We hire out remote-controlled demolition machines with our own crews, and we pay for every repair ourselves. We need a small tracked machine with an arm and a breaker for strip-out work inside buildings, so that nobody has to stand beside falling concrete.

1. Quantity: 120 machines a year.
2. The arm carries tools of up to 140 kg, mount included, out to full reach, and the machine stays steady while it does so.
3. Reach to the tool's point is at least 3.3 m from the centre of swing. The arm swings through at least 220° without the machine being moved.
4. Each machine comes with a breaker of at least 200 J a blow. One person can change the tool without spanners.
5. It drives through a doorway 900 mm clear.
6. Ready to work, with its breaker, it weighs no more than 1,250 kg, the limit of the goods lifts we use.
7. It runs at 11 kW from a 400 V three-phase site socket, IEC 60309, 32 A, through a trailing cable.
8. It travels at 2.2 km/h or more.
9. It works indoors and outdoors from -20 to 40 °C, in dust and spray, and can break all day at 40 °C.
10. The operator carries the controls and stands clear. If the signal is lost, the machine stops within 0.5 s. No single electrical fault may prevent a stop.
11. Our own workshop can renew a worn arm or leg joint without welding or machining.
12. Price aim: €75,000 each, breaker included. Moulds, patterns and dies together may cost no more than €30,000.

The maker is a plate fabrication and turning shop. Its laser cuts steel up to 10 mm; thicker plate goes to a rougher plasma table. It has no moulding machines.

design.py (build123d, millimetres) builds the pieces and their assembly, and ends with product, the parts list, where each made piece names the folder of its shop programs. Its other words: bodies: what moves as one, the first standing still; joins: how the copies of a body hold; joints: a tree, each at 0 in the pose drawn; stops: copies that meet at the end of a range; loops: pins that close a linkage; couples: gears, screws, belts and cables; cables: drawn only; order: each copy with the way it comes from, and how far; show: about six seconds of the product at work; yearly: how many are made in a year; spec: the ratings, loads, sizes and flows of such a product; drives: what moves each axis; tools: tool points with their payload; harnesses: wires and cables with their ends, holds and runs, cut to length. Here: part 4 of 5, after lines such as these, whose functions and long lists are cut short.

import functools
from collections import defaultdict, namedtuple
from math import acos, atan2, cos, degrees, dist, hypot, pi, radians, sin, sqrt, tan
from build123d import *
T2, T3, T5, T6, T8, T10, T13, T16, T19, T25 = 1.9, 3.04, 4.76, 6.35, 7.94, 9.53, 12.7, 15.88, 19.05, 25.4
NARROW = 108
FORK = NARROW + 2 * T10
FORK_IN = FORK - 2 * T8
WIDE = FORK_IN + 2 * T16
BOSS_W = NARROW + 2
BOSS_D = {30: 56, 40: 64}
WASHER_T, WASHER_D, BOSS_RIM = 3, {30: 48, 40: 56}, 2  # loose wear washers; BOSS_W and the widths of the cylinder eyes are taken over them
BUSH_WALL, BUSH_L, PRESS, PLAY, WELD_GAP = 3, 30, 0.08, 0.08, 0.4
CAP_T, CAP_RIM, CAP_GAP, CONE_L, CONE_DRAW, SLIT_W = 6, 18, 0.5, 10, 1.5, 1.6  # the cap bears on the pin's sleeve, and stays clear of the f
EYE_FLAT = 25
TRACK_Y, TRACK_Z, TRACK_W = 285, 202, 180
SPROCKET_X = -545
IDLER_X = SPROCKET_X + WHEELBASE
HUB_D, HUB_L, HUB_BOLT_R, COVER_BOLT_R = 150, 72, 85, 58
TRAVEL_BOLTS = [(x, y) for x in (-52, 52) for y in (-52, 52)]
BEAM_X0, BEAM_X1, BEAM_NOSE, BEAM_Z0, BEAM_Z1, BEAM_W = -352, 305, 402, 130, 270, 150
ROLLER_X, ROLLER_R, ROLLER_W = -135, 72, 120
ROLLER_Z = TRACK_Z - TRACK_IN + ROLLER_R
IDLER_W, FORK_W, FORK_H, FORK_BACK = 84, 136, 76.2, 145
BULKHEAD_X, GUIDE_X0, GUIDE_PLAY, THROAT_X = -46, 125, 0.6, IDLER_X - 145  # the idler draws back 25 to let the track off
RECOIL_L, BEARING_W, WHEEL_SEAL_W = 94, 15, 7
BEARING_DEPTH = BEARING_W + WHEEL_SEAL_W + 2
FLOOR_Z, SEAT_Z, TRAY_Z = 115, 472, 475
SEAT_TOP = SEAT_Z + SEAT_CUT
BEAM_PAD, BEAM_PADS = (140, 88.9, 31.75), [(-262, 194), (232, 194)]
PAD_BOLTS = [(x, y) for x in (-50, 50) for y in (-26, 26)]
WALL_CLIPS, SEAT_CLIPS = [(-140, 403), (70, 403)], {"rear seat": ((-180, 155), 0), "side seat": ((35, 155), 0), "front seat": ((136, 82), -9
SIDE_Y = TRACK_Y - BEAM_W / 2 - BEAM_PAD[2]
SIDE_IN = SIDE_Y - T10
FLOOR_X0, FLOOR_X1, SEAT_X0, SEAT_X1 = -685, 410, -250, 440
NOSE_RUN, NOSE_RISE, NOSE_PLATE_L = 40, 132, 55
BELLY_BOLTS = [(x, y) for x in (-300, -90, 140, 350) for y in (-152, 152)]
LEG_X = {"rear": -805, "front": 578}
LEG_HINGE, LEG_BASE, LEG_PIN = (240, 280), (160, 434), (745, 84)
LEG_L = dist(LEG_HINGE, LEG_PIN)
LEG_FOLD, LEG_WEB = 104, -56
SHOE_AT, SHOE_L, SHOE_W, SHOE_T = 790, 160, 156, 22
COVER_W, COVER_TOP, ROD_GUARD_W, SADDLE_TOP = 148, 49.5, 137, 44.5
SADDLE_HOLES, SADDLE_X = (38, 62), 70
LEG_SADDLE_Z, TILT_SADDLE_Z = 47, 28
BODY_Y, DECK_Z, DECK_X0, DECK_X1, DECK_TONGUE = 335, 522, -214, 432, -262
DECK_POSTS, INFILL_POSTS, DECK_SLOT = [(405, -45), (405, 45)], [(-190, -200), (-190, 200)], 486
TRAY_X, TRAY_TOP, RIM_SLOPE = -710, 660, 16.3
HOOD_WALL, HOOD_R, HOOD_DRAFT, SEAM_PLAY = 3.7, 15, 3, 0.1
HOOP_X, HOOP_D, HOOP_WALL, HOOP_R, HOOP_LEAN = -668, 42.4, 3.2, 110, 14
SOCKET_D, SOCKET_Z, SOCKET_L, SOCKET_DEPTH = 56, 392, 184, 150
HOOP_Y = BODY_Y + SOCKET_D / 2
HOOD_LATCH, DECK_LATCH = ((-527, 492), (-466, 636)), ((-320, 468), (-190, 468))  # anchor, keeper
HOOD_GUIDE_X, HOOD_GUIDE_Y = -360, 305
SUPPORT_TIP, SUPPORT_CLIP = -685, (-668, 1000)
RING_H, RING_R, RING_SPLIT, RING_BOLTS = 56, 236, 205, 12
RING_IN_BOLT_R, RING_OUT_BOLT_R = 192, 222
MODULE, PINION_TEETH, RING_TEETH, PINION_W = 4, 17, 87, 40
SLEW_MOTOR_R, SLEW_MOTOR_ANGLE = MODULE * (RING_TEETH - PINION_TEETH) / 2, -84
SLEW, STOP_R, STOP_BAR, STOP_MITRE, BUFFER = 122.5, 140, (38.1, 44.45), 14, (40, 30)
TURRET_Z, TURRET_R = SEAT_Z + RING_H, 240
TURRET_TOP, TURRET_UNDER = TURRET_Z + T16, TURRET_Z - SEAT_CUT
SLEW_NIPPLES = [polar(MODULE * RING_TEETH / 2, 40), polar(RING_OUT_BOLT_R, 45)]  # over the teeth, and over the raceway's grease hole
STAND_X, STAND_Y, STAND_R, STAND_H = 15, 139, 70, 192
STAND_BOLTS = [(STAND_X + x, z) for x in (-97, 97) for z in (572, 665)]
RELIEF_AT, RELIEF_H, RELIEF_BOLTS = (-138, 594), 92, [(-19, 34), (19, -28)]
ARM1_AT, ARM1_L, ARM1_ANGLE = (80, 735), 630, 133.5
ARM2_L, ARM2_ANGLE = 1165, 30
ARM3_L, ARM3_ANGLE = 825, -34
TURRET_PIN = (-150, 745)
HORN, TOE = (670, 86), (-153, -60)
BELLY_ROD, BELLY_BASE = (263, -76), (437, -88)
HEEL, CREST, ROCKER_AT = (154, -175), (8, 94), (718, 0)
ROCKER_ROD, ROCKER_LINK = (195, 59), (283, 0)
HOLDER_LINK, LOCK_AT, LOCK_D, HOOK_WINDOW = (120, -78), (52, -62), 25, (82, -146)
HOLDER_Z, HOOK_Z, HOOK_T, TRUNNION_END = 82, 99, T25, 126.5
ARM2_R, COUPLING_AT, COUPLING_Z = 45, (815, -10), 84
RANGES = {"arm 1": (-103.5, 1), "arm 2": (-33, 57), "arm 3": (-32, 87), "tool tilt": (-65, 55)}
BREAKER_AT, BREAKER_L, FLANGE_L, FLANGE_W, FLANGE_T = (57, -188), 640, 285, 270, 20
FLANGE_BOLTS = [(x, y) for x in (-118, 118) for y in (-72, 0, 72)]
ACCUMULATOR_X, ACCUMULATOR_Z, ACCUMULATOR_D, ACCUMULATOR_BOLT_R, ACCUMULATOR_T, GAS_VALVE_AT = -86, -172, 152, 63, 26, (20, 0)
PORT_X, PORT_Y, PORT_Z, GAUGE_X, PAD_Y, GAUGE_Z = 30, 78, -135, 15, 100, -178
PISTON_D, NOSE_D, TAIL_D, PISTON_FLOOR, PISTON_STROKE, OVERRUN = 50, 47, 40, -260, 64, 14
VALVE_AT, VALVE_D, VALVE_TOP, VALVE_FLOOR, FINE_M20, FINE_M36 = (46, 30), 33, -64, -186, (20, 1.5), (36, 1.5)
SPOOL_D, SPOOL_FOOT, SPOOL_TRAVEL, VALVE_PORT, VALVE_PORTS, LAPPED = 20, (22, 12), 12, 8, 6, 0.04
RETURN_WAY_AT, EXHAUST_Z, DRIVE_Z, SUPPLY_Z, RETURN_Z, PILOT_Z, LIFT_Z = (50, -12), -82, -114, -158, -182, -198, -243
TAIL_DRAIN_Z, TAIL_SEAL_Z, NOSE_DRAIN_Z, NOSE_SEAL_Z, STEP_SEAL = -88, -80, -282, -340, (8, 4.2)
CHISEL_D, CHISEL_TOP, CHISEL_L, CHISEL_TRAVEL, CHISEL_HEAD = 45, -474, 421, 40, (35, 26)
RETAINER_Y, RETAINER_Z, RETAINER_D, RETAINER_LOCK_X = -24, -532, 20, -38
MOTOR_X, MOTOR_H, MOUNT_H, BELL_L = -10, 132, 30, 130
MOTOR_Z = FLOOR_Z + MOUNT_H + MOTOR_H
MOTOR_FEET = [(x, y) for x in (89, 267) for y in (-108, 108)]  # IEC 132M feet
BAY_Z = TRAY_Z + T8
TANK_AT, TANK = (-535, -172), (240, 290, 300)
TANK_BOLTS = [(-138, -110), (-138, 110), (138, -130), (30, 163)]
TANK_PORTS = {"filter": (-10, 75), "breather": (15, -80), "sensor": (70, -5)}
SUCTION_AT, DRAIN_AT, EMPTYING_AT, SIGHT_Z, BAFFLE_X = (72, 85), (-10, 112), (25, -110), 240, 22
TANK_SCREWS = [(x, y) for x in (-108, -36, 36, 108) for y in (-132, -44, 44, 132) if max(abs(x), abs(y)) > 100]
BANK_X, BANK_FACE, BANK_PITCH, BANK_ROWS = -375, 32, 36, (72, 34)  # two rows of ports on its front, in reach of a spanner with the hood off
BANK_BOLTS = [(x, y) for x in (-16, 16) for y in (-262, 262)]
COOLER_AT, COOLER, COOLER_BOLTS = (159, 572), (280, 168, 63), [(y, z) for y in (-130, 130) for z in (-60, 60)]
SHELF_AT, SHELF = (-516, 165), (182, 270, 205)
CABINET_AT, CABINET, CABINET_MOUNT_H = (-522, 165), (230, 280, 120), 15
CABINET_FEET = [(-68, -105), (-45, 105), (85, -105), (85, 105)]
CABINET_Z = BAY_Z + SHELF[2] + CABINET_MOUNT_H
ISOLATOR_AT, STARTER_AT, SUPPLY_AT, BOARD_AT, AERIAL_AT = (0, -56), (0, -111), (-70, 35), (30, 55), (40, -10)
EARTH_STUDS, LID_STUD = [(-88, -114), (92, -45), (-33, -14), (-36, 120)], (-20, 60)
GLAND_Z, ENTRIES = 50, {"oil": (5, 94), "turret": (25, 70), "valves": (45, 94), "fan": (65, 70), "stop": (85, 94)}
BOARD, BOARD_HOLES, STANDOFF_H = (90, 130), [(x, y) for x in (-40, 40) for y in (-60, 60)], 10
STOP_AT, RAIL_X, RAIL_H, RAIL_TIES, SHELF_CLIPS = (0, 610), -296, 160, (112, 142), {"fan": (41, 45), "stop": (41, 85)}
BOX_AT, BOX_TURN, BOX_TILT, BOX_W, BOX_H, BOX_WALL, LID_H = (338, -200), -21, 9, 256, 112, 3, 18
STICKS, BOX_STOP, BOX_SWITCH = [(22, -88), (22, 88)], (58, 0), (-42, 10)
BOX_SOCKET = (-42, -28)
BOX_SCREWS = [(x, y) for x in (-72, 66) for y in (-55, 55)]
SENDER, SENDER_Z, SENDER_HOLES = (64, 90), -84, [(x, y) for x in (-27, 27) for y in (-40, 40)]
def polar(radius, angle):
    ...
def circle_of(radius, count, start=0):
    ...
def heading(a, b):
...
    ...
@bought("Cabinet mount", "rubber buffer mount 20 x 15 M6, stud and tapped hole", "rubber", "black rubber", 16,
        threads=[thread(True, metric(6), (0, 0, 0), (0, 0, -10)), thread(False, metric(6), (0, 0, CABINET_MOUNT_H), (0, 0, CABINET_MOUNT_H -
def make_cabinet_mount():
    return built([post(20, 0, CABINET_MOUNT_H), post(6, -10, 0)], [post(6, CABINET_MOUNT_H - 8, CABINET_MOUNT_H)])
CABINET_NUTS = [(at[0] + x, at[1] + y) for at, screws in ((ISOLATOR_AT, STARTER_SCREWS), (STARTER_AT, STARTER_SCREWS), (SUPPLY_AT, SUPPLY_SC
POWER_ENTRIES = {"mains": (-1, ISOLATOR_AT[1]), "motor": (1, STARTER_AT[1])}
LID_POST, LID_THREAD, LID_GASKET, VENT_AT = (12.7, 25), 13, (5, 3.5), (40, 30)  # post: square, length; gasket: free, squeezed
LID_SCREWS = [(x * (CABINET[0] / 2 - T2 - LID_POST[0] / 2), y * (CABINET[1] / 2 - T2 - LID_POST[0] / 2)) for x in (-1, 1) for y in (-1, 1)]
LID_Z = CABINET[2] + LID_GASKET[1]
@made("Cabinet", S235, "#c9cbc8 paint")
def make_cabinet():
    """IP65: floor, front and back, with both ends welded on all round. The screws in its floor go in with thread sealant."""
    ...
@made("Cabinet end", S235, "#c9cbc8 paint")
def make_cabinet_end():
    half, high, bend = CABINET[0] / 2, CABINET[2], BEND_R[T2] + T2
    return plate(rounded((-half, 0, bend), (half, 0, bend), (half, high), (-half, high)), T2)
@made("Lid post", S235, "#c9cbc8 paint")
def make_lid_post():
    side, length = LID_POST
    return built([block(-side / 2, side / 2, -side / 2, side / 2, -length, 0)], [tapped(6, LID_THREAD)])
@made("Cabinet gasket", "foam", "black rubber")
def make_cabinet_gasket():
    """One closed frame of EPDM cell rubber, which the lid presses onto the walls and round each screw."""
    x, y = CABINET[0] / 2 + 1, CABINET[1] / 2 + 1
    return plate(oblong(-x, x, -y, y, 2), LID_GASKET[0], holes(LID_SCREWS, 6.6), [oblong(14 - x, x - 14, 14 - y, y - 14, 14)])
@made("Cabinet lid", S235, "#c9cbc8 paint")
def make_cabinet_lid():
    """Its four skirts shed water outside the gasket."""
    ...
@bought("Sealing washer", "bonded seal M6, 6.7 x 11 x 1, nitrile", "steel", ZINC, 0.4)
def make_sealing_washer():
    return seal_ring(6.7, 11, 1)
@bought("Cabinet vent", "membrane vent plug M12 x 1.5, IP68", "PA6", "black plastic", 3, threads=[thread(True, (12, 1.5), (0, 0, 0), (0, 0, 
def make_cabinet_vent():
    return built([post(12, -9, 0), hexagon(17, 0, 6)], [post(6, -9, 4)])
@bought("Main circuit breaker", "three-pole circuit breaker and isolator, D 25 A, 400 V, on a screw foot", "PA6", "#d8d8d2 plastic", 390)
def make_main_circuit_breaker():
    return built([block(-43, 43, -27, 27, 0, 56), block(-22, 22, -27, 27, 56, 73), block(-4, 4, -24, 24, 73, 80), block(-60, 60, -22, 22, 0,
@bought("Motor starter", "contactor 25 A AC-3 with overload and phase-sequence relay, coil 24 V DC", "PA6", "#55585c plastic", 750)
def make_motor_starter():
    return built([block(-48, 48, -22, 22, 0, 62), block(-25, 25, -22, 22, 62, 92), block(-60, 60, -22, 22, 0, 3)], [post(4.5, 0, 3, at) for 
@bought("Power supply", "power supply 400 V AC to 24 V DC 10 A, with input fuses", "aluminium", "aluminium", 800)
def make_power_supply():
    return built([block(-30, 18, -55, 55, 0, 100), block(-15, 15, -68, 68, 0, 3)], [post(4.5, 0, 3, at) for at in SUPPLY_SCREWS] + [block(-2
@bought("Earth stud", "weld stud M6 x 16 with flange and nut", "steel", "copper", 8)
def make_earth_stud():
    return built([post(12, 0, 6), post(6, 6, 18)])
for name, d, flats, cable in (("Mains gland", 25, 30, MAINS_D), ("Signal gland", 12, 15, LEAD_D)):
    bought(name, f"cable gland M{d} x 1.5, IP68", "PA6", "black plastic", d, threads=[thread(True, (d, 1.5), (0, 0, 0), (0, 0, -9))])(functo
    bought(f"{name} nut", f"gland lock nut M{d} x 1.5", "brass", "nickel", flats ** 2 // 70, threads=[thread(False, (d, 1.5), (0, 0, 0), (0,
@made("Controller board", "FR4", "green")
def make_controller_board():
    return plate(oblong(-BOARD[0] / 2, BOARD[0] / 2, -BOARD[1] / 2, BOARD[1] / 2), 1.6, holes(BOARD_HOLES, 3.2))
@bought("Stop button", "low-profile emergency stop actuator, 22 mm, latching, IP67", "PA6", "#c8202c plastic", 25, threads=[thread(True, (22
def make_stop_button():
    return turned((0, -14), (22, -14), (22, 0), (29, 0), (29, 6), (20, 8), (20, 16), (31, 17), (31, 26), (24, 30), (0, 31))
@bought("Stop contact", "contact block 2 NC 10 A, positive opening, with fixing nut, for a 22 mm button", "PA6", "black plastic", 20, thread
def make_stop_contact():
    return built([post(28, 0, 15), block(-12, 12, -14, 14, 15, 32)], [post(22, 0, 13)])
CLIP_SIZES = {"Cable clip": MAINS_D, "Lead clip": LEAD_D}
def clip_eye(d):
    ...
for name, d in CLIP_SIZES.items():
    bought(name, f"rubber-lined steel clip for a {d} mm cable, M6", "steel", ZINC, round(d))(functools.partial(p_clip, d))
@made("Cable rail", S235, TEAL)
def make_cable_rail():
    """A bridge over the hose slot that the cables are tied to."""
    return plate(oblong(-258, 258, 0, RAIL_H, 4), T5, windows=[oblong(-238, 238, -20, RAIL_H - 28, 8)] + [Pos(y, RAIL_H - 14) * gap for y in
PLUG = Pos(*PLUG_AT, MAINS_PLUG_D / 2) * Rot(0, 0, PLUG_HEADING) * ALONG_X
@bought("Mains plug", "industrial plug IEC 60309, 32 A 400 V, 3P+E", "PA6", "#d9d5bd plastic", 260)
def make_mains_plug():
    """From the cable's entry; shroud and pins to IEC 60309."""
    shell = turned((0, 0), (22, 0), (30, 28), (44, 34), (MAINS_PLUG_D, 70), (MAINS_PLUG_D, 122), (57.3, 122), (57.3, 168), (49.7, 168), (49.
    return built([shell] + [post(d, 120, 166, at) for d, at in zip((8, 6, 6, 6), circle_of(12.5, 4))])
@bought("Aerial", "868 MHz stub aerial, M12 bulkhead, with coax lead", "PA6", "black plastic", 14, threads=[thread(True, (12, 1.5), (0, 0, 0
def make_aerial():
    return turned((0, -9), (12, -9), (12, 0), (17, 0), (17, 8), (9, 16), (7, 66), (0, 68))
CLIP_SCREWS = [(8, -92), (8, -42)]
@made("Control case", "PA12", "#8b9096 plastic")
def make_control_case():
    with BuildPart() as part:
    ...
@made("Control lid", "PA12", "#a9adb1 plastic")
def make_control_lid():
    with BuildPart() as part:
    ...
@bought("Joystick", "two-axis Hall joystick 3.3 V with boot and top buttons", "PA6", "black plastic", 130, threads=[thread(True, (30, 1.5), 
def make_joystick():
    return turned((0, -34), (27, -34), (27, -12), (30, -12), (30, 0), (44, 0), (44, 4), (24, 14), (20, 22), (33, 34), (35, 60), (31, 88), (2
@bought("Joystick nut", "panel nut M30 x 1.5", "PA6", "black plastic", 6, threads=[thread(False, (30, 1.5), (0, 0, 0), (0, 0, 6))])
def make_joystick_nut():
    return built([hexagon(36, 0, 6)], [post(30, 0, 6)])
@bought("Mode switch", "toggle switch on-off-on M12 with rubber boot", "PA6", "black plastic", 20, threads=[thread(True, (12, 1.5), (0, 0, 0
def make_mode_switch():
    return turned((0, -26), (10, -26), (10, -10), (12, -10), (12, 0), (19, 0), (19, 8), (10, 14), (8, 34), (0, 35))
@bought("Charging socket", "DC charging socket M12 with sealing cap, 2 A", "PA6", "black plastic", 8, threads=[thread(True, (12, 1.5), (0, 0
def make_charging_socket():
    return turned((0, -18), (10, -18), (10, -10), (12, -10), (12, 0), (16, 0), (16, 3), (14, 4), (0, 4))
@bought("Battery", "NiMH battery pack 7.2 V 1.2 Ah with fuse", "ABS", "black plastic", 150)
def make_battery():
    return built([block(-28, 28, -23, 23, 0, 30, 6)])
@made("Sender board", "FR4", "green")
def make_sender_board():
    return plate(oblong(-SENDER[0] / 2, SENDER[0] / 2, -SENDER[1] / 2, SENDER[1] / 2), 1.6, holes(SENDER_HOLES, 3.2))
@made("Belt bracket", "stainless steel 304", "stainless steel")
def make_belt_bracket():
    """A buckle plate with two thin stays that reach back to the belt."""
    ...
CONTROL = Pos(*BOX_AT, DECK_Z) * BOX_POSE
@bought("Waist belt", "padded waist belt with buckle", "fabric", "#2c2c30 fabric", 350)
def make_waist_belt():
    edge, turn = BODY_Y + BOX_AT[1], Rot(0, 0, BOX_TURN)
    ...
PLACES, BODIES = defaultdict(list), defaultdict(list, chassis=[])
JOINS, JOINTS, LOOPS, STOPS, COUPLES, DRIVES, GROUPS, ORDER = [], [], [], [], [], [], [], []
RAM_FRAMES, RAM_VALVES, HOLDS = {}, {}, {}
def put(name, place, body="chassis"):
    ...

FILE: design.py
def copies(name):
    return [place * SHAPES[name]() for place in PLACES[name]]


def join(how, first, *others):
    JOINS.extend([first, other, how] for other in others)


def held(how, copy, frame):
    """Where a cable is gripped; it runs along the frame's Z."""
    return {how: copy, "at": spot(frame), "along": way(frame, *UP)}


class Bench:
    """A sub-assembly and its steps; places and directions are given in its frame."""

    def __init__(self, name, body="chassis", frame=Location(), steps=None):
        self.name, self.body, self.frame, self.steps = name, body, frame, [] if steps is None else steps

    def then(self, body=None, frame=None):
        return Bench(self.name, body or self.body, frame or self.frame, self.steps)

    def bring(self, names, source=None, travel=60, **more):
        step = {"put": [names] if isinstance(names, str) else list(names), **more}
        if source:
            step.update({"from": way(self.frame, *source), "travel": travel})
        self.steps.append(step)

    def fit(self, name, place=Location(), source=None, travel=60, **more):
        copy = put(name, self.frame * place, self.body)
        self.bring(copy, source, travel, **more)
        return copy

    def fit_all(self, name, places, source, travel=60):
        names = [put(name, self.frame * place, self.body) for place in places]
        self.bring(names, source, travel)
        return names

    def screw(self, name, places, travel=30):
        """Pieces that go in along their own Z."""
        sets = defaultdict(list)
        for place in places:
            sets[way(place, *UP)].append(place)
        return [copy for source, alike in sets.items() for copy in self.fit_all(name, alike, source, travel)]

    def weld(self, name, place, source, *to, travel=60):
        copy = self.fit(name, place, source, travel)
        join("weld", copy, *to)  # MAG fillet welds, whose beads are left off; earth studs are stud-welded
        return copy

    def bush(self, boss, place, d, width=BOSS_W, side=AHEAD, outside=None):
        for turn in (Rot(), FLIP):
            face = place * turn * Pos(0, 0, width / 2 - WASHER_T)
            join("press", self.screw(f"Bush {d}", [face], BUSH_L + 5)[0], boss)
            self.screw(f"Wear washer {d}", [face], 10)  # loose, and held by grease until the joint is together
        self.screw("Grease nipple", [place * nipple_seat(outside or BOSS_D[d], side)], 12)

    def pin(self, place, d, kind):
        grip = GRIPS[f"Pin {d} {kind}"]
        self.fit(f"Pin {d} {kind}", place * Pos(0, 0, -grip / 2), way(place, *DOWN), grip + 5)
        self.screw(f"Pin sleeve {d}", [place * Pos(0, 0, grip / 2 + CAP_GAP)], 15)
        self.cap(place * Pos(0, 0, grip / 2 + CAP_GAP), d)

    def cap(self, place, d):
        self.screw(f"Pin cap {d}", [place], 10)
        self.screw("Pin screw", [place * Pos(0, 0, CAP_T)], 22)

    def keeper(self, place, wall):
        self.screw("Latch keeper", [place])
        self.screw("Keeper washer", [place * FLIP * Pos(0, 0, wall)])
        self.screw("Keeper screw with nylon patch", [place * FLIP * Pos(0, 0, wall + 1.6)])

    def clip(self, label, name, place, *onward):
        parts = put(name, place), put("Screw M6x12 with thread lock", place * Pos(0, 0, 2))
        for copy in parts:
            self.bring(copy, path=[tuple(60 * v for v in way(place, *UP)), *onward])
        HOLDS[label] = held("by", parts[0], place * Pos(0, *clip_eye(CLIP_SIZES[name])) * ALONG_X)

    def done(self):
        GROUPS.append({"group": self.name, "steps": self.steps})
        return "@" + self.name


def joint(name, kind, on, moves, frame, axis=UP, **more):
    JOINTS.append({"name": name, "type": kind, "on": on, "moves": moves, "at": spot(frame), "axis": way(frame, *axis), **more})


def drive(name, fixed, moving, rated, peak, speed, brake=True):
    """The travel and slew motors have spring-applied brakes; each cylinder is held by its load-holding valves."""
    DRIVES.append({"joint": name, "by": [fixed, moving], "rated": rated, "peak": peak, "speed": speed, "brake": brake})


def lying(y, angle=0, x=0):
    """A strip between two side plates, with its lower face at Y = y."""
    return Pos(x, y) * Rot(0, 0, angle) * ALONG_Y


def cylinder(axis, ram, plane, base, end, on, moves, eyes, ports, speed, guards=None):
    """A cylinder between two pins; its ports face to the left of its axis (1) or to the right (-1)."""
    frame, length, tube = plane * toward(base, end), dist(base, end), ram.tube
    turn, mouth = Rot() if ports > 0 else FLIP, ram.base + barrel_length(ram)
    port_frames = [turn * Rot(90 - 90 * side, 0, 0) * Pos(ram.base + x, tube.outside / 2) * ALONG_Y for x, side in port_places(ram)]
    fittings = [port * Pos(0, 0, PORT_H) * Rot(0, 0, 180) for port in port_frames]
    RAM_FRAMES[axis], RAM_VALVES[axis] = frame * turn, [frame * fitting for fitting in fittings]

    shell = Bench(f"{axis} barrel", f"{axis} barrel", frame)
    tube_copy = shell.fit(f"{ram.name} barrel", turn * Pos(ram.base, 0) * ALONG_X)
    base_copy = shell.weld(f"Cylinder base {tube.name}", Pos(ram.base, 0) * ALONG_X, ASTERN, tube_copy)
    base_eye = shell.weld(eyes[0], turn * FLIP, ASTERN, base_copy)  # its grease nipple faces away from the valves
    for port in port_frames:
        shell.weld("Port boss", port, way(port, *UP), tube_copy)
    if guards:
        shell.weld(guards.saddle, Pos(SADDLE_X - T13 / 2, 0) * ALONG_X, LEFT, tube_copy if ram.base < SADDLE_X else base_copy)
    shell.bush(base_eye, turn * FLIP, 30, *EYES[eyes[0]])
    shell.screw("Load-holding valve", fittings)

    head = Bench(f"{axis} gland", shell.body, frame * Pos(mouth, 0) * ALONG_X)
    gland_copy = head.fit(f"{ram.name} gland" if tube is LIFT else f"Gland {tube.name}")
    head.fit(f"Rod seal {tube.rod}", Pos(0, 0, ROD_SEAL_Z + 0.5), UP, 20)
    head.fit(f"Rod wiper {tube.rod}", Pos(0, 0, WIPER_Z), UP, 12)
    head.fit(f"Back-up ring {tube.name}", Pos(0, 0, BACK_UP_Z), DOWN, 12)
    head.fit(f"Gland O-ring {tube.name}", Pos(0, 0, O_RING_Z), DOWN, 12)

    tail = Pos(length - EYE_FLAT - rod_length(ram), 0) * ALONG_X
    plunger = Bench(f"{axis} piston", f"{axis} rod", frame * tail)
    piston_copy = plunger.fit(f"Piston {tube.name}")
    plunger.fit(f"Piston seal {tube.name}", Pos(0, 0, 9.5), DOWN, 20)

    stem, eye_place = Bench(f"{axis} rod", plunger.body, frame), Pos(length, 0) * Rot(0, 0, 180)
    rod_copy = stem.fit(f"{ram.name} rod", tail)
    rod_eye = stem.weld(eyes[1], eye_place, AHEAD, rod_copy)
    if guards:
        saddle = Pos(length, 0) * Rot(0, guards.turn, 0)
        stem.weld("Eye saddle", saddle * Pos(0, 0, -T13 / 2), LEFT, rod_eye)
    stem.bush(rod_eye, eye_place, 30, *EYES[eyes[1]])
    stem.bring(head.done(), ASTERN, rod_length(ram))
    stem.bring(plunger.done(), ASTERN)

    shell.bring(stem.done(), AHEAD, barrel_length(ram) + 10)
    on_rod, on_barrel = Bench("rod guard", stem.body, frame), Bench("barrel guard", shell.body, frame)
    if guards:
        on_rod.fit(guards.rod, Pos(length, 0), LEFT, 120)
        on_rod.screw("Guard screw with thread lock", [saddle * Pos(x, SADDLE_TOP + T3) * ALONG_Y for x in SADDLE_HOLES])
        on_barrel.fit(guards.barrel, Location(), LEFT, 120)
        on_barrel.screw("Guard screw with thread lock", [Pos(SADDLE_X, guards.top + T3, z) * ALONG_Y for z in (-guards.spread, guards.spread)])
    covering = on_rod.steps + on_barrel.steps if guards and guards.top > SADDLE_TOP else on_barrel.steps + on_rod.steps

    out = length - ram.closed
    joint(f"{axis} cylinder", "hinge", on, shell.body, frame)
    joint(f"{axis} stroke", "slide", shell.body, stem.body, frame * Pos(mouth, 0), AHEAD, range=[-out, ram.stroke - out])
    STOPS.append({"joint": f"{axis} stroke", "at": -out, "between": [piston_copy, base_copy]})
    STOPS.append({"joint": f"{axis} stroke", "at": ram.stroke - out, "between": [piston_copy, gland_copy]})
    LOOPS.append({"between": [stem.body, moves], "at": spot(frame, length), "axis": way(frame, *UP)})
    push = round(PRESSURE / 10 * pi * tube.bore ** 2 / 4, -2)
    drive(f"{axis} stroke", tube_copy, piston_copy, round(push * (1 - (tube.rod / tube.bore) ** 2), -2), push, speed)  # rated is the full pull, and peak the full push
    return shell.done(), covering


Guards = namedtuple("Guards", "saddle barrel rod turn top spread")
LEG_GUARDS = Guards("Leg saddle", "Leg cover", "Leg rod guard", 0, COVER_TOP, LEG_SADDLE_Z)
TILT_GUARDS = Guards("Tilt saddle", "Tilt barrel guard", "Tilt rod guard", 180, TILT_GUARD_TOP, TILT_SADDLE_Z)
SIDES = {"right": -1, "left": 1}
MACHINE = Bench("machine", steps=ORDER)


def outward(side, x=0, z=0, y=TRACK_Y):
    """A frame on one side of the machine with X forward and Z pointing out."""
    return Pos(x, side * y, z) * Rot(-90 * side, 0, 0)


def crosswise(x, side=1):
    """A frame across the machine with X outward on that side and Y up."""
    return Location(Plane((x, 0, 0), x_dir=(0, side, 0), z_dir=(side, 0, 0)))


def weld_chassis():
    frame = Bench("tub")  # its ring seat is machined before the leg forks and the tray go on
    floor = frame.fit("Chassis floor", Pos(0, 0, FLOOR_Z))
    walls = [frame.weld("Chassis side", Pos(0, y, 0) * SIDE, UP, floor) for y in (-SIDE_IN, SIDE_Y)]
    slope = heading((0, 0), (NOSE_RUN, NOSE_RISE))
    for x, turn in ((FLOOR_X1 - 4, 0), (FLOOR_X0 + 4, 180)):
        place = Pos(x, 0, SILL_Z) * Rot(0, 0, turn)
        frame.weld("End grille", place * Rot(0, -slope, 0), way(place, *AHEAD), *walls, travel=120)
    seat = frame.weld("Ring seat", Pos(0, 0, SEAT_Z - T16), UP, *walls)
    for name, places in (("Deck post", DECK_POSTS), ("Infill post", INFILL_POSTS)):
        for at in places:
            frame.weld(name, Pos(*at, SEAT_TOP), UP, seat)
    stop = Pos(0, 0, SEAT_TOP) * Rot(0, 0, STOP_ANGLE)
    frame.weld("Slew stop", stop, UP, seat)
    tub, frame = frame, Bench("chassis")
    frame.bring(tub.done())
    for end, side in (("rear", -1), ("front", 1)):
        fork = Bench(f"{end} leg fork", frame=crosswise(LEG_PLATE_X[end], side))  # bored in line before it goes onto the tub
        rings = [("Leg ring 30", (s * LEG_BASE[0], LEG_BASE[1])) for s in (-1, 1)], [(s * LEG_HINGE[0], LEG_HINGE[1]) for s in (-1, 1)], "Leg ring 40"
        group, inner, _ = side_plate(f"{end} inner bracket", fork, "Leg bracket", 0, 1, *rings)
        fork.bring(group)
        spacer = fork.weld("Leg spacer", Pos(0, SPACER_Z, T8), UP, inner)
        group, outer, _ = side_plate(f"{end} outer bracket", fork, "Leg bracket", T8 + FORK_IN, -1, *rings)
        fork.bring(group, UP)
        join("weld", outer, spacer)
        nose = frame.then(frame=fork.frame)
        shelves = [nose.weld("Nose plate", lying(z), UP, *walls) for z in (SPACER_Z - LEG_SPACER[1] / 2, SPACER_Z + LEG_SPACER[1] / 2 - T6)]
        nose.bring(fork.done(), UP)
        join("weld", inner, *walls, *shelves)
    deck = frame.weld("Tray floor", Pos(0, 0, TRAY_Z), UP, *walls)
    frame.weld("Cabinet shelf", Pos(*SHELF_AT, BAY_Z), UP, deck)
    frame.weld("Earth stud", BOND_STUDS[1], ASTERN, frame.weld("Cable rail", crosswise(RAIL_X) * Pos(0, BAY_Z), UP, deck))
    tray = frame.weld("Rear tray", Location(), UP, deck, travel=320)
    for side in SIDES.values():
        frame.weld("Hoop socket", Pos(HOOP_X, side * HOOP_Y, SOCKET_Z), (0, side, 0), tray)
        for anchor, _ in (HOOD_LATCH, DECK_LATCH):
            frame.weld("Latch anchor", outward(side, *anchor, BODY_Y), (0, side, 0), tray)
        frame.weld("Hood guide", crosswise(HOOD_GUIDE_X, -side) * Pos(T5 - BODY_Y, rim_z(HOOD_GUIDE_X), -T5 / 2), UP, tray)
        frame.weld("Hood guide", SIDE * Pos(TRAY_X + T5, TRAY_TOP - 4, side * HOOD_GUIDE_Y - T5 / 2), UP, tray)
    MACHINE.bring(frame.done())
    for label, at in zip(("rear wall", "front wall"), WALL_CLIPS):
        MACHINE.clip(label, "Cable clip", SIDE * Pos(*at, -SIDE_IN), (0, 0, -350))
    for label, at in SHELF_CLIPS.items():
        MACHINE.clip(f"{label} clip", "Lead clip", Pos(*SHELF_AT, BAY_Z + SHELF[2] - T6) * Pos(*at) * FLIP)
    for label, (at, turn) in SEAT_CLIPS.items():
        MACHINE.clip(label, "Lead clip", Pos(*at, SEAT_Z - T16) * Rot(0, 0, turn) * FLIP, (0, -60, 0), (0, 0, -350))
    MACHINE.screw("Slew buffer", [stop * buffer_seat(side) for side in (-1, 1)], 12)


def wheel(name, kind, place, width):
    """An idler or roller with its axle and two ball bearings."""
    bench = Bench(name, name, place)
    rim = bench.fit(kind[0])
    shaft = bench.then("chassis").fit(kind[1], Location(), UP, 150)
    for turn in (Rot(), FLIP):
        seat = place * turn * Pos(0, 0, width / 2 - BEARING_DEPTH)
        rings = put("Bearing inner ring", seat), put("Bearing outer ring", seat, name)
        bench.bring(rings, way(turn, *UP), 50)
        join("press", rings[0], shaft)
        join("press", rings[1], rim)
        join("press", bench.screw("Wheel seal", [turn * Pos(0, 0, width / 2 - WHEEL_SEAL_W - 1)])[0], rim)
    joint(name, "hinge", "chassis", name, Pos(spot(place)) * ALONG_Y)
    return bench, rim


def fit_track(name, side):
    out, unit = (0, side, 0), Bench(f"{name} track unit")
    beam = unit.then(frame=Pos(0, side * TRACK_Y, 0) * SIDE)
    shell = beam.fit("Track beam")
    beam.weld("Beam bulkhead", Pos(BULKHEAD_X, TRACK_Z) * ALONG_X, RIGHT, shell, travel=160)
    for z in (TRACK_Z + FORK_H / 2 + GUIDE_PLAY, TRACK_Z - FORK_H / 2 - GUIDE_PLAY - T6):
        beam.weld("Fork guide", lying(z), RIGHT, shell, travel=150)
    pads = [outward(side, *at, SIDE_Y) for at in BEAM_PADS]
    for pad in pads:
        unit.weld("Beam pad", pad, (0, -side, 0), shell)
    idler, idler_rim = wheel(f"{name} idler", ("Idler", "Idler axle"), outward(side, IDLER_X, TRACK_Z), IDLER_W)
    fork = idler.then("chassis")
    yoke = Bench(f"{name} fork", frame=fork.frame)
    yoke.weld("Fork block", Pos(-FORK_BACK - T25, 0) * ALONG_X, ASTERN, yoke.fit("Idler fork"))
    fork.bring(yoke.done(), ASTERN, 180)
    fork.screw("Axle screw", [turn * Pos(0, 0, FORK_W / 2) for turn in (Rot(), FLIP)])
    fork.fit("Tension rod", Pos(-1 - FORK_BACK, 0) * ALONG_X, ASTERN, 30)
    # Both nuts lie in the beam's window, ahead of the spring; the rod is thread-locked in the fork and slides through the bulkhead.
    stack = Pos(BULKHEAD_X + T10 - IDLER_X, 0) * ALONG_X
    for part, along in (("Tension lock nut", RECOIL_L + T6 + 18), ("Tension nut", RECOIL_L + T6), ("Spring seat", RECOIL_L), ("Recoil spring", 0)):
        fork.fit(part, stack * Pos(0, 0, along), ASTERN, 170)
    unit.bring(idler.done(), AHEAD, 480)

    place = outward(side, ROLLER_X, ROLLER_Z)
    unit.bring(wheel(f"{name} roller", ("Track roller", "Roller axle"), place, ROLLER_W)[0].done(), DOWN, 130)
    unit.screw("Roller bolt", [place * Pos(0, 0, BEAM_W / 2)], 180)
    unit.screw("Lock nut M12", [place * FLIP * Pos(0, 0, BEAM_W / 2)])
    MACHINE.bring(unit.done(), out, 100)
    MACHINE.bring([put("Bolt M12x30 with thread lock", pad * Pos(*at, -T10) * FLIP) for pad in pads for at in PAD_BOLTS], path=[(0, -side * 150, 0), (0, 0, -200)])

    body, flange = f"{name} sprocket", outward(side, SPROCKET_X, TRACK_Z, SIDE_Y)
    motor, shaft = put("Travel motor", flange), put("Travel motor shaft", flange, body)
    MACHINE.bring([motor, shaft], out, 200)
    MACHINE.screw("Travel motor screw", [flange * Pos(*at, 15) for at in TRAVEL_BOLTS])
    hub = Bench(body, body, outward(side, SPROCKET_X, TRACK_Z, TRACK_Y + T19 / 2))
    hub.fit("Sprocket hub")
    sprocket = hub.fit("Sprocket", Pos(0, 0, -T19), DOWN, 40)
    hub.screw("Sprocket screw", [Pos(*at, 12) for at in circle_of(HUB_BOLT_R, 8)], 35)
    MACHINE.bring(hub.done(), out, 120)
    fitted = MACHINE.then(body, hub.frame)
    fitted.cap(Pos(0, 0, 31), 30)
    fitted.screw("Hub cover", [Pos(0, 0, HUB_L)])
    fitted.screw("Flush screw", [Pos(*at, HUB_L + T6) for at in circle_of(COVER_BOLT_R, 4, 45)])

    track = MACHINE.fit("Rubber track", Pos(SPROCKET_X, side * TRACK_Y, TRACK_Z) * SIDE, out, 220)  # laid on slack with the idler drawn back, then tensioned
    joint(f"{name} track", "hinge", "chassis", body, Pos(spot(flange)) * ALONG_Y)
    COUPLES.append({"follows": f"{name} idler", "drive": f"{name} track", "between": [idler_rim, sprocket], "belt": track})
    drive(f"{name} track", motor, shaft, 590, 700, 325)


def fit_power_pack():
    pack = Bench("power pack", frame=Pos(MOTOR_X, 0, MOTOR_Z))
    axis = pack.then(frame=pack.frame * ALONG_X)
    motor, rotor = put("Electric motor", pack.frame), put("Motor rotor", axis.frame, "pump shaft")
    pack.bring([motor, rotor])
    join("press", axis.then("pump shaft").fit("Jaw coupling", Location(), DOWN, 60), rotor)  # a tight keyed fit, locked by the hub's set screw
    axis.fit("Bell housing", Location(), DOWN, 140)
    axis.screw("Flange screw", [Pos(*at, -15) * FLIP for at in MOTOR_BOLTS], 35)
    face = Pos(0, 0, -BELL_L)
    axis.bring([put("Pump", axis.frame * face), put("Pump rotor", axis.frame * face, "pump shaft")], DOWN, 70)
    axis.screw("Flange screw", [face * Pos(*at, -14) * FLIP for at in PUMP_BOLTS], 35)
    pack.fit_all("Motor mount", [Pos(*at, -MOTOR_H - MOUNT_H) for at in MOTOR_FEET], DOWN)
    pack.screw("Bolt M8x20", [Pos(*at, 12 - MOTOR_H) for at in MOTOR_FEET], 22)
    pack.fit("Belly plate", Pos(-MOTOR_X, 0, -MOTOR_H - MOUNT_H - T6), DOWN)
    pack.screw("Bolt M8x16 with thread lock", [Pos(*at, -MOTOR_H - MOUNT_H - T6) * FLIP for at in MOTOR_FEET])
    MACHINE.bring(pack.done(), DOWN, 400)
    MACHINE.screw("Bolt M8x16 with thread lock", [Pos(*at, FLOOR_Z - T6) * FLIP for at in BELLY_BOLTS])
    joint("pump", "hinge", "chassis", "pump shaft", axis.frame)
    drive("pump", motor, rotor, 72, 180, 8700, False)


def fit_leg(name, plane, flip):
    leg = Bench(name, name, plane * LEG)
    beam = leg.fit("Leg")
    boss = leg.weld("Leg boss", Location(), UP, beam, travel=120)
    for z in (T6 - NARROW / 2, NARROW / 2 - T6 - T10):
        leg.weld("Leg ring 30", Pos(LEG_L, 0, z), LEFT, beam)
    leg.then(frame=plane).weld("Shoe", Pos(SHOE_AT, 0) * ALONG_Y, RIGHT, beam)
    leg.bush(boss, Location(), 40)
    joint(name, "hinge", "chassis", name, leg.frame, range=[0, LEG_FOLD])
    fitted = MACHINE.then(frame=plane)
    fitted.bring(leg.done(), (1, -0.4, 0), 200)
    fitted.pin(Pos(*LEG_HINGE) * flip, 40, "fork")
    ram, guards = cylinder(name, LEG_RAM, plane, LEG_BASE, LEG_PIN, "chassis", name, ("Leg eye", "Leg rod eye"), -1, 70, LEG_GUARDS)
    fitted.bring(ram, (0.5, 0.85, 0), 200)
    fitted.pin(Pos(*LEG_BASE) * flip, 30, "fork")
    fitted.then(name).pin(Pos(*LEG_PIN) * flip, 30, "narrow")
    ORDER.extend(guards)


def fit_turret():
    ring = Pos(0, 0, SEAT_Z)
    inner, outer = put("Slew ring inner", ring), put("Slew ring outer", ring, "turret")
    MACHINE.bring([inner, outer], UP, 100)
    MACHINE.screw("Ring screw", [ring * Pos(*at, RING_H - RING_STEP - 11) for at in circle_of(RING_IN_BOLT_R, RING_BOLTS)], 70)

    turret = Bench("turret", "turret")
    table = turret.fit("Turret plate", Pos(0, 0, TURRET_UNDER))
    for sign in (-1, 1):
        lug = turret.weld("Slew stop", Pos(0, 0, TURRET_UNDER) * Rot(0, 0, STOP_ANGLE - sign * (SLEW + 2 * STOP_MITRE)) * FLIP, DOWN, table)
        STOPS.append({"joint": "slew", "at": sign * SLEW, "between": [lug, f"Slew buffer-{1 if sign > 0 else 2}"]})
    pan = turret.weld("Turret pan", Pos(0, 0, TURRET_UNDER - T3), DOWN, table)
    cheeks = []
    for name, z, ring_z, inward in (("right cheek", CHEEK_IN, CHEEK_IN - T6, DOWN), ("left cheek", -WIDE / 2, -CHEEK_IN, UP)):
        cheek = Bench(name, "turret", SIDE)
        cheeks.append(cheek.fit("Turret cheek", Pos(0, 0, z)))
        cheek.weld("Thrust ring 40", Pos(*ARM1_AT, ring_z), inward, cheeks[-1])
        cheek.weld("Thrust ring 30", Pos(*TURRET_PIN, ring_z), inward, cheeks[-1])
        turret.bring(cheek.done(), UP)
    join("weld", table, *cheeks)
    turret.weld("Turret web", crosswise(-160) * Pos(0, TURRET_TOP), ASTERN, table, *cheeks, travel=100)
    join("glue", turret.fit("Hose collar", Pos(0, 0, TURRET_UNDER), UP, 300), pan)
    turret.screw("Grease nipple", [Pos(*at, TURRET_TOP) for at in SLEW_NIPPLES], 12)

    flange = Pos(*SLEW_MOTOR_AT, TURRET_TOP) * FLIP
    clocked = flange * Rot(0, 0, -SLEW_MOTOR_ANGLE)
    unit = Bench("slew drive", "slew pinion", clocked)
    motor, shaft = put("Slew motor", flange, "turret"), put("Slew motor shaft", clocked, unit.body)
    unit.bring([motor, shaft])
    pinion = unit.fit("Slew pinion", Pos(0, 0, PINION_SEAT), UP)
    unit.cap(Pos(0, 0, PINION_SEAT + PINION_W), 30)

    fitted = MACHINE.then("turret")
    fitted.bring(turret.done(), UP, 100)
    fitted.screw("Flange screw", [Pos(*at, TURRET_TOP) for at in circle_of(RING_OUT_BOLT_R, RING_BOLTS)], 35)
    fitted.bring(unit.done(), UP, 300)
    fitted.screw("Flange screw", [flange * Pos(*at, -15) * FLIP for at in SLEW_MOTOR_BOLTS], 35)
    joint("slew", "hinge", "chassis", "turret", Pos(0, 0, TURRET_Z - 28), range=[-SLEW, SLEW])
    joint("slew pinion", "hinge", "turret", unit.body, flange * FLIP)
    COUPLES.append({"follows": "slew pinion", "drive": "slew", "ratio": -RING_TEETH / PINION_TEETH, "between": [pinion, inner]})
    drive("slew", motor, shaft, 1900, 2250, 25)  # at 140 and 165 bar, with 84% efficiency


LAMP_Z = TURRET_TOP + STAND_H + T5


def dress_turret():
    fitted = MACHINE.then("turret")
    for name, side in SIDES.items():
        stand = Bench(f"{name} lamp", "turret", Pos(STAND_X, side * STAND_Y, TURRET_TOP) * Rot(0, 0, 90 + 90 * side))
        shroud = stand.fit("Lamp stand")
        lid = stand.weld("Stand lid", Pos(0, 0, STAND_H), UP, shroud)
        stand.weld("Lamp guard", Pos(0, -12, STAND_H + T5), UP, lid)
        stand.fit("Work lamp", Pos(0, -8, STAND_H + T5) * Rot(0, 0, 90 + 90 * side), LEFT, 120)
        stand.screw("Guard screw with thread lock", [Pos(0, -8, STAND_H) * FLIP])
        fitted.bring(stand.done(), path=[(0, 0, 15), (0, side * 300, 0)])
        fitted.screw("Stand bolt with thread lock", [outward(side, *at, WIDE / 2 + T3) for at in STAND_BOLTS], 20)
    valve = SIDE * Pos(*RELIEF_AT, WIDE / 2)
    fitted.fit("Slew valve", valve, (0, -1, 0.3), 120)
    fitted.screw("Block screw", [valve * Pos(*at, RELIEF_H) for at in RELIEF_BOLTS], 105)


def side_plate(label, arm, name, z, inward, linings=(), outside=(), ring="Fork ring 40"):
    """A fork's plate from z upward, with what doubles it: linings (piece, place) on its inner face, and rings on its outer."""
    side = Bench(label, arm.body, arm.frame)
    wall = side.fit(name, Pos(0, 0, z))
    inner = [side.weld(lining, Pos(*at, z + T8 if inward > 0 else z - T10), (0, 0, inward), wall) for lining, at in linings]
    for at in outside:
        side.weld(ring, Pos(*at, z - T6 if inward > 0 else z + T8), (0, 0, -inward), wall)
    return side.done(), wall, inner


def weld_arm(name, frame, width, strips, bosses, linings, outside=()):
    """Bosses as (place, pin); each is turned so that its grease nipple faces an opening."""
    arm = Bench(name.lower(), name.lower(), SIDE * frame)
    group, far, far_linings = side_plate(f"{arm.name} left side", arm, f"{name} side", -width / 2, 1, linings, outside)
    arm.bring(group)
    webs = [arm.weld(f"{name} {which}", place, UP, far, travel=20) for which, place in strips]
    tubes = [arm.weld(f"Boss {d}", place, UP, far, travel=120) for place, d in bosses]
    group, near, near_linings = side_plate(f"{arm.name} right side", arm, f"{name} side", width / 2 - T8, -1, linings, outside)
    arm.bring(group, UP)
    join("weld", near, *webs, *tubes)
    for doubler in (copy for copy in far_linings + near_linings if "doubler" in copy):
        join("weld", doubler, tubes[0], *webs)
    return arm, (far, near), tubes, webs


def fork_rings(*places):
    return [("Fork ring 30", at) for at in places]


def fit_arm():
    plane = MACHINE.then("turret", SIDE)

    bosses = [(link_frame((0, 0), 90), 40), (Pos(ARM1_L, 0), 40)]
    arm, _, tubes, webs = weld_arm("Arm 1", ARM1, NARROW, [("front", lying(ARM1_FRONT[2])), ("back", lying(ARM1_BACK[2]))], bosses, [("Arm 1 doubler", (0, 0)), *fork_rings(HORN)])
    join("weld", tubes[1], *webs)
    for tube, (place, d) in zip(tubes, bosses):
        arm.bush(tube, place, d)
    joint("arm 1", "hinge", "turret", "arm 1", arm.frame, range=RANGES["arm 1"])
    joint("arm 2", "hinge", "arm 1", "arm 2", SIDE * ARM2, range=RANGES["arm 2"])
    joint("arm 3", "hinge", "arm 2", "arm 3", SIDE * ARM3, range=RANGES["arm 3"])
    joint("tool tilt", "hinge", "arm 3", "tool", SIDE * TOOL, range=RANGES["tool tilt"])
    joint("rocker", "hinge", "arm 3", "rocker", SIDE * ROCKER)
    joint("link", "hinge", "rocker", "link", SIDE * LINK)
    LOOPS.append({"between": ["link", "tool"], "at": spot(SIDE * LINK, LINK_L), "axis": RIGHT})
    plane.bring(cylinder("arm 1", RAM1, SIDE, TURRET_PIN, flat(ARM1, HORN), "turret", "arm 1", ("Eye wide", "Cylinder 1 eye"), 1, 85)[0], LEFT, 200)
    plane.pin(Pos(*TURRET_PIN), 30, "wide")
    plane.bring(arm.done(), (0.7, 0.7, 0), 300)
    plane.pin(ARM1, 40, "wide")
    plane.then("arm 1").pin(ARM1 * Pos(*HORN), 30, "narrow")

    strips = [("top", lying(ARM2_TOP[2])), ("bottom", lying(ARM2_BOTTOM[2])), ("end", toward(*ARM2_END) * lying(-T10))]
    arm, sides, _, webs = weld_arm("Arm 2", ARM2, FORK, strips, [], fork_rings(BELLY_ROD, BELLY_BASE), [(0, 0), (ARM2_L, 0)])
    join("weld", webs[2], *webs[:2])
    arm.weld("Coupling guard", Location(), LEFT, *sides, travel=100)
    eyes = []
    for wall, turn in zip(sides, (FLIP, Rot())):
        for at, angle in HOSE_GUIDES.items():
            guide = link_frame(at, angle) * turn * Pos(0, 0, FORK / 2) * crosswise(0)
            arm.weld("Hose guide", guide, way(turn, *UP), wall)
            eyes.append(guide * Pos(0, COUPLING_Z - FORK / 2))
    arm.screw("Hose grommet", eyes, 12)
    for z in (-COUPLING_Z, COUPLING_Z):
        arm.screw("Tool coupling", [Pos(*COUPLING_AT, z) * Pos(T5, 0) * ALONG_X], 40)
        arm.screw("Bulkhead nut", [Pos(*COUPLING_AT, z) * Rot(0, -90, 0)], 35)
        arm.screw("Hose nut", [Pos(*COUPLING_AT, z) * Pos(HOSE_NUT_X, 0) * Rot(0, -90, 0)])
    plane.bring(arm.done(), LEFT, 200)
    plane.then("arm 2").pin(ARM2, 40, "fork")
    plane.bring(cylinder("arm 2", RAM2, SIDE, flat(ARM1, TOE), flat(ARM2, BELLY_ROD), "arm 1", "arm 2", ("Eye narrow", "Eye middle"), -1, 100)[0], (1, 0.45, 0), 400)
    plane.then("arm 1").pin(ARM1 * Pos(*TOE), 30, "narrow")
    plane.then("arm 2").pin(ARM2 * Pos(*BELLY_ROD), 30, "fork")

    bosses = [(Location(), 40), (Pos(ARM3_L, 0), 40), (link_frame(ROCKER_AT, -90), 30)]
    back = lying(ARM3_BACK[0][1], heading(*ARM3_BACK), ARM3_BACK[0][0])
    arm, sides, tubes, _ = weld_arm("Arm 3", ARM3, NARROW, [("top", lying(ARM3_TOP[2])), ("bottom", lying(ARM3_BOTTOM[2])), ("back", back)], bosses, fork_rings(HEEL))
    for wall, z, source in zip(sides, (-FORK / 2, NARROW / 2), (DOWN, UP)):
        arm.weld("Crest ear", Pos(*CREST, z) * Rot(0, 0, 4), source, wall)
    for tube, (place, d) in zip(tubes, bosses):
        arm.bush(tube, place, d)
    plane.bring(arm.done(), AHEAD, 200)
    plane.then("arm 2").pin(ARM3, 40, "fork")
    plane.bring(cylinder("arm 3", RAM3, SIDE, flat(ARM2, BELLY_BASE), flat(ARM3, HEEL), "arm 2", "arm 3", ("Eye middle", "Eye narrow"), 1, 135)[0], (0.4, -1, 0), 200)
    plane.then("arm 2").pin(ARM2 * Pos(*BELLY_BASE), 30, "fork")
    plane.then("arm 3").pin(ARM3 * Pos(*HEEL), 30, "narrow")

    rocker = Bench("rocker", "rocker", SIDE * ROCKER)
    far = rocker.fit("Rocker", Pos(0, 0, -WIDE / 2))
    rocker.weld("Rocker", Pos(0, 0, FORK_IN / 2), UP, rocker.weld("Rocker stay", Pos(*ROCKER_STAY, -FORK_IN / 2), UP, far))
    plane.bring(rocker.done(), (0.5, 1, 0), 200)
    plane.then("rocker").pin(ROCKER, 30, "wide")
    ram, guards = cylinder("tool tilt", RAM4, SIDE, flat(ARM3, CREST), flat(ROCKER, ROCKER_ROD), "arm 3", "rocker", ("Eye middle", "Eye wide"), -1, 95, TILT_GUARDS)
    plane.bring(ram, (0.45, 0.9, 0), 200)
    plane.then("arm 3").pin(ARM3 * Pos(*CREST), 30, "fork")
    plane.then("rocker").pin(ROCKER * Pos(*ROCKER_ROD), 30, "wide")
    ORDER.extend(guards)

    link = Bench("link", "link", SIDE * LINK)
    far = link.fit("Link plate", Pos(0, 0, -46))
    bosses = [Location(), link_frame((LINK_L, 0), 90)]
    tubes = [link.weld("Boss 30", place, UP, far) for place in bosses]
    link.weld("Link plate", Pos(0, 0, 46 - T10), UP, *tubes)
    for tube, place in zip(tubes, bosses):
        link.bush(tube, place, 30)
    plane.bring(link.done(), AHEAD, 150)
    plane.then("rocker").pin(LINK, 30, "wide")

    holder = Bench("holder", "tool", SIDE * TOOL)
    web = holder.fit("Holder web", lying(-106))
    for z, turn in ((HOLDER_Z, Rot()), (-HOLDER_Z - T16, FLIP)):
        cheek = holder.weld("Holder plate", Pos(0, 0, z), way(turn, *UP), web)
        holder.weld("Trunnion 40", turn, way(turn, *UP), cheek)
        holder.weld("Trunnion 30", Pos(*HOLDER_LINK) * turn, way(turn, *UP), cheek)
    plane.bring(holder.done(), (0.2, -1, 0), 200)
    plane.then("tool").pin(TOOL, 40, "holder")
    plane.then("tool").pin(TOOL * Pos(*HOLDER_LINK), 30, "holder")


HOSE_GUIDES = {(66, -42): 39, (650, -8): 0}  # place: heading

def fit_breaker():
    adapter = Bench("adapter", "tool", SIDE * TOOL)
    base = adapter.then(frame=BREAKER).fit("Adapter base")
    hooks = [adapter.weld("Adapter hook", Pos(0, 0, z), LEFT, base) for z in (HOOK_Z, -LOCK_GRIP)]
    adapter.weld("Pin key", LOCK * Pos(0, 0, -LOCK_GRIP - T6), DOWN, hooks[1])
    adapter.then(frame=BREAKER).screw("Vent plug", [Pos(0, 0, T13)])

    tool = Bench("breaker", "tool", BREAKER)
    housing = tool.fit("Breaker body")
    bush = tool.fit("Wear bush", Pos(0, 0, -BREAKER_L), DOWN, 200)
    join("press", bush, housing)
    tool.fit(f"Breaker seal {NOSE_D}", Pos(0, 0, NOSE_SEAL_Z - 1.7), UP, 360)
    striker = tool.then("breaker piston").fit("Breaker piston", Pos(0, 0, PISTON_FLOOR), UP, 480)
    head = Bench("breaker plug", "tool", BREAKER)
    plug = head.fit("Breaker plug")
    head.fit("Plug O-ring", Pos(0, 0, PLUG_RING), DOWN, 50)
    head.fit(f"Breaker seal {TAIL_D}", Pos(0, 0, TAIL_SEAL_Z - 1.7), DOWN, 30)
    tool.bring(head.done(), UP, 110)
    valve = tool.then(frame=BREAKER * Pos(*VALVE_AT))
    spool = valve.then("spool").fit("Valve spool", Location(), UP, 200)
    valve.fit("Valve sleeve", Location(), UP, 200)
    cap = Bench("valve plug", "tool", valve.frame)
    spool_stop = cap.fit("Valve plug")
    cap.fit("Valve plug O-ring", Pos(0, 0, VALVE_PLUG_RING), DOWN, 30)
    tool.bring(cap.done(), UP, 70)
    chisel = tool.then("chisel").fit("Chisel", Pos(0, 0, CHISEL_TOP), DOWN, 220)
    retainer = tool.fit("Chisel retainer", Pos(RETAINER_LOCK_X + 4.2, RETAINER_Y, RETAINER_Z) * ALONG_X, ASTERN, 140)
    join("press", tool.fit("Retainer lock pin", Pos(RETAINER_LOCK_X, 0, RETAINER_Z) * ALONG_Y, RIGHT, 120), housing)
    join("press", housing, *tool.screw("Diaphragm support", [ACCUMULATOR], 35))
    tool.screw("Diaphragm", [ACCUMULATOR])
    tool.screw("Accumulator cover", [ACCUMULATOR])
    tool.screw("Accumulator screw", [ACCUMULATOR * Pos(*at, ACCUMULATOR_GRIP) for at in ACCUMULATOR_BOLTS], 40)
    tool.screw("Gas valve", [ACCUMULATOR * Pos(*GAS_VALVE_AT, ACCUMULATOR_T)])
    tool.screw("Grease nipple", [CHISEL_GREASE], 12)
    tool.screw("Gauge port plug", GAUGE_PORTS)
    for name, (size, *_) in PIPE_PLUGS.items():
        tool.screw(f"Oil way plug {round(size[0])}", [mouth for mouth, kind, *_ in PLUGGED_WAYS if kind == name])
    tool.screw("Hose stud", [Pos(PORT_X, side * PORT_Y, PORT_SEAT) for side in (-1, 1)], 160)
    tool.bring(adapter.done(), UP)
    tool.screw("Bolt M12x30 with thread lock", [Pos(*at, T13) for at in FLANGE_BOLTS], 35)

    fitted = MACHINE.then("tool", SIDE * TOOL)
    off = [tuple(run * v for v in way(fitted.frame, *polar(1, angle), 0)) for run, angle in ((13, 140 - HOOK_CURL), (150, 140))]
    fitted.bring(tool.done(), path=off, turn={"at": spot(fitted.frame), "axis": RIGHT, "angle": -40})
    latch = fitted.then(frame=fitted.frame * LOCK)
    bolt = latch.fit("Lock pin", Location(), DOWN, 260)
    join("snap", latch.fit("R-clip", Pos(0, 0, LOCK_CLIP_Z), AHEAD, 60), bolt)

    joint("blow", "slide", "tool", "breaker piston", BREAKER * Pos(0, 0, PISTON_FLOOR + 73), range=[0, PISTON_STROKE])
    joint("chisel", "slide", "tool", "chisel", BREAKER * Pos(0, 0, -BREAKER_L), range=[0, CHISEL_TRAVEL], after={"blow": PISTON_STROKE}, holds_by="load")  # pressed home, it lifts the piston itself
    joint("spool", "slide", "tool", "spool", valve.frame * Pos(0, 0, SUPPLY_Z), range=[0, SPOOL_TRAVEL], holds_by="load")
    for name, travel, mover, low, high in (("blow", PISTON_STROKE, striker, housing, plug), ("chisel", CHISEL_TRAVEL, chisel, retainer, bush), ("spool", SPOOL_TRAVEL, spool, housing, spool_stop)):
        STOPS.extend({"joint": name, "at": at, "between": [mover, stop]} for at, stop in ((0, low), (travel, high)))
    # 478 mm2 at 150 and 165 bar, less the 1.1 kN that ways and valve lose on average. The accumulator empties over the 47 mm: 240 J, 900 blows a minute from 39 L/min
    drive("blow", housing, striker, 6100, 6700, 1400, False)


TANK_FRAME, CABINET_FRAME = Pos(*TANK_AT, BAY_Z), Pos(*CABINET_AT, CABINET_Z)
BOND_STUDS = CABINET_FRAME * Pos(CABINET[0] / 2, -112, 90) * ALONG_X, Pos(RAIL_X, 0, BAY_Z + RAIL_H - 12) * Rot(0, -90, 0)
COOLER_FRAME, AERIAL = REAR_WALL * Pos(*COOLER_AT, T5), Pos(*AERIAL_AT, LID_Z + T2)  # upright under the plastic hood, with the lid as its ground plane


def fit_bay():
    long, wide, high = TANK
    tank = Bench("tank", frame=TANK_FRAME)
    floor = tank.fit("Tank floor")
    walls = [tank.weld("Tank wall", Rot(0, 0, turn), UP, floor, travel=high) for turn in (0, 180)]
    join("weld", *walls)
    tank.weld("Tank baffle", crosswise(BAFFLE_X), UP, floor, walls[0], travel=high)
    tank.weld("Tank rim", Pos(0, 0, RIM_Z), UP, *walls)
    cover = Bench("tank top", frame=TANK_FRAME)
    top = cover.fit("Tank top", Pos(0, 0, high - T3))
    sockets = [(cover, name, top, Pos(*TANK_PORTS[port], high)) for name, port in (("Return filter", "filter"), ("Breather cap", "breather"), ("Oil sensor", "sensor"))]
    sockets += [(tank, "Sight glass", wall, Rot(0, 0, turn) * Pos(long / 2, 0, SIGHT_Z) * ALONG_X) for wall, turn in zip(walls, (0, 180))]
    sockets += [(tank, name, floor, Pos(*at) * FLIP) for name, at in (("Suction stud", SUCTION_AT), ("Drain stud", DRAIN_AT), ("Drain plug", EMPTYING_AT))]
    for bench, name, sheet, place in sockets:
        bench.weld("Suction boss" if name == "Suction stud" else "Tank boss", place, way(place, *UP), sheet)
    for bench, name, _, place in sockets:
        bench.screw(name, [place * Pos(0, 0, TANK_BOSS_H)], 210)
    tank.fit("Tank gasket", Pos(0, 0, RIM_Z + T6), UP)
    tank.bring(cover.done(), UP, 210)
    tank.screw("Guard screw with thread lock", [Pos(*at, high) for at in TANK_SCREWS], 130)
    MACHINE.fit("Oil cooler", COOLER_FRAME, UP, 220)
    MACHINE.screw("Guard screw with thread lock", [COOLER_FRAME * Pos(*at, -T5) * FLIP for at in COOLER_BOLTS])
    MACHINE.screw("Stop button", [REAR_WALL * Pos(*STOP_AT) * FLIP])
    MACHINE.screw("Stop contact", [REAR_WALL * Pos(*STOP_AT, T5)], 15)
    MACHINE.fit("Valve bank", Pos(BANK_X, 0, BAY_Z), UP, 300)
    MACHINE.screw("Bolt M8x20", [Pos(BANK_X + x, y, BAY_Z + 10) for x, y in BANK_BOLTS])
    MACHINE.bring(tank.done(), UP, 300)
    MACHINE.screw("Stand bolt with thread lock", [TANK_FRAME * Pos(*at, T3) for at in TANK_BOLTS])

    long, wide, high = CABINET
    box = Bench("cabinet", frame=CABINET_FRAME)
    case = box.fit("Cabinet")
    ends = {side: box.weld("Cabinet end", Pos(0, y) * SIDE, (0, side, 0), case) for side, y in ((-1, T2 - wide / 2), (1, wide / 2))}
    for x, y in LID_SCREWS:
        box.weld("Lid post", Pos(x, y, high), UP, case, ends[1 if y > 0 else -1])
    for at in EARTH_STUDS:
        box.weld("Earth stud", Pos(*at, T2), UP, case, travel=130)
    box.then(frame=BOND_STUDS[0]).weld("Earth stud", Location(), UP, case)
    join("press", case, *box.screw("Clinch nut", [Pos(*at) * FLIP for at in CABINET_NUTS], 10))
    posts = [Pos(BOARD_AT[0] + x, BOARD_AT[1] + y) for x, y in BOARD_HOLES]
    join("press", case, *box.fit_all("Standoff", posts, DOWN, 15))
    box.fit("Controller board", Pos(*BOARD_AT, STANDOFF_H), UP, 130)
    box.screw("Board screw", [place * Pos(0, 0, STANDOFF_H + 1.6) for place in posts])
    box.fit("Main circuit breaker", Pos(*ISOLATOR_AT, T2), UP, 130)
    box.fit("Motor starter", Pos(*STARTER_AT, T2), UP, 130)
    box.fit("Power supply", Pos(*SUPPLY_AT, T2), UP, 130)
    box.screw("Screw M4x8", [Pos(*at, T2 + 3) for at in CABINET_NUTS])
    glands = [(label, "Mains gland", Pos(side * long / 2, y, GLAND_Z) * Rot(0, 90 * side, 0)) for label, (side, y) in POWER_ENTRIES.items()]
    for label, name, place in glands + [(label, "Signal gland", Pos(long / 2, *at) * ALONG_X) for label, at in ENTRIES.items()]:
        HOLDS[f"{label} gland"] = held("by", box.screw(name, [place], 15)[0], CABINET_FRAME * place * Pos(0, 0, 5))
        box.fit(f"{name} nut", place * Pos(0, 0, -T2) * FLIP, path=[tuple(16 * v for v in way(place, *DOWN)), (0, 0, high)])
    vent = Pos(long / 2, *VENT_AT) * ALONG_X
    box.screw("Cabinet vent", [vent], 15)
    box.screw("Signal gland nut", [vent * Pos(0, 0, -T2) * FLIP], 12)
    fitted = MACHINE.then(frame=CABINET_FRAME)
    fitted.screw("Cabinet mount", [Pos(*at, -CABINET_MOUNT_H) for at in CABINET_FEET])
    fitted.bring(box.done(), UP, 200)
    fitted.screw("Screw M6x8", [Pos(*at, T2) for at in CABINET_FEET])


def close_up():
    lid, cabinet = Bench("cabinet lid", frame=CABINET_FRAME), MACHINE.then(frame=CABINET_FRAME)
    sheet = lid.fit("Cabinet lid")
    lid.weld("Earth stud", Pos(*LID_STUD, LID_Z) * FLIP, DOWN, sheet)
    join("glue", lid.fit("Cabinet gasket", Pos(0, 0, LID_Z - LID_GASKET[0]), DOWN), sheet)  # self-adhesive
    lid.screw("Aerial", [AERIAL])
    lid.screw("Signal gland nut", [AERIAL * Pos(0, 0, -T2) * FLIP], 12)
    cabinet.bring(lid.done(), UP)
    cabinet.screw("Sealing washer", [Pos(*at, LID_Z + T2) for at in LID_SCREWS], 10)
    cabinet.screw("Guard screw with thread lock", [Pos(*at, LID_Z + T2 + 1) for at in LID_SCREWS])
    MACHINE.fit("Deck infill", Pos(0, 0, INFILL_Z), UP, 350)
    MACHINE.screw("Deck screw with thread lock", [Pos(*at, INFILL_Z + T5) for at in INFILL_POSTS])
    deck = Bench("deck")
    deck.fit("Deck cover")
    for side in SIDES.values():
        deck.keeper(outward(side, *DECK_LATCH[1], BODY_Y), T3)
    MACHINE.bring(deck.done(), path=[(0, 0, 55), (750, 0, 0)])
    MACHINE.screw("Deck screw with thread lock", [Pos(*at, DECK_Z) for at in DECK_POSTS])
    hood = Bench("hood")
    shell = hood.fit("Hood")
    for side in SIDES.values():
        hood.keeper(on_hood(side, HOOD_LATCH[1]), HOOD_WALL)
    MACHINE.bring(hood.done(), UP, 450)
    join("rests", shell, "Rear tray-1", "Deck cover-1")  # four guides locate it and two rubber latches pull it down
    for side in SIDES.values():
        for name, (anchor, keeper) in (("Hood latch", HOOD_LATCH), ("Deck latch", DECK_LATCH)):
            MACHINE.screw(name, [outward(side, *anchor, BODY_Y) * Rot(0, 0, -side * heading(anchor, keeper))])
    hoop = Bench("hoop")
    tube = hoop.fit("Guard hoop")
    hoop.weld("Cable support", SIDE, ASTERN, tube)
    MACHINE.bring(hoop.done(), UP, 200)
    MACHINE.screw("Guard screw with thread lock", [Pos(HOOP_X - SOCKET_D / 2, side * HOOP_Y, HOOP_BOLT_Z) * Rot(0, -90, 0) for side in (-1, 1)], 20)
    MACHINE.clip("support", "Cable clip", outward(1, *SUPPORT_CLIP, 0) * Rot(0, 0, -90))
    MACHINE.fit("Mains plug", PLUG, UP)


def fit_control_box():
    lid = Bench("control lid", "control box", CONTROL)
    lid.fit("Control lid")
    lid.screw("Joystick", [Pos(*at, LID_H) for at in STICKS], 45)
    lid.screw("Joystick nut", [Pos(*at, LID_H - BOX_WALL) * FLIP for at in STICKS], 45)
    for name, fixing, at in (("Stop button", "Stop contact", BOX_STOP), ("Mode switch", "Signal gland nut", BOX_SWITCH), ("Charging socket", "Signal gland nut", BOX_SOCKET)):
        lid.screw(name, [Pos(*at, LID_H)])
        lid.screw(fixing, [Pos(*at, LID_H - BOX_WALL) * FLIP])
    box = Bench("control box", "control box", CONTROL)
    case = box.fit("Control case")
    join("glue", box.fit("Battery", Pos(6, 83, -98), UP, 120), case)  # double-sided foam tape
    box.fit("Sender board", Pos(0, 0, SENDER_Z), UP, 100)
    box.screw("Case screw", [Pos(*at, SENDER_Z + 1.6) for at in SENDER_HOLES])
    box.bring(lid.done(), UP)
    box.screw("Case screw", [Pos(*at, 3) for at in BOX_SCREWS])
    for side, y in ((-1, -BOX_W / 2), (1, BOX_W / 2 + T2)):
        box.fit("Belt bracket", Pos(0, y, 0) * SIDE, (0, side, 0), 20)
        box.screw("Case screw", [outward(side, *at, BOX_W / 2 + T2) for at in CLIP_SCREWS])
    box.then(frame=Pos(*BOX_AT, DECK_Z)).fit("Waist belt", in_place="threaded")
    MACHINE.bring(box.done(), (0, -0.5, 1), 300)
    joint("control box", "slide", "chassis", "control box", Pos(*BOX_AT, DECK_Z), (0, -0.5, 1), range=[0, 300], loose=True)


weld_chassis()
for side_name, sign in SIDES.items():
    fit_track(side_name, sign)
    for end_name, end_x in LEG_X.items():
        fit_leg(f"{side_name} {end_name} leg", crosswise(end_x, sign), FLIP if sign * end_x > 0 else Rot())
fit_power_pack()
fit_bay()
fit_turret()
close_up()
fit_arm()
dress_turret()
fit_breaker()
fit_control_box()
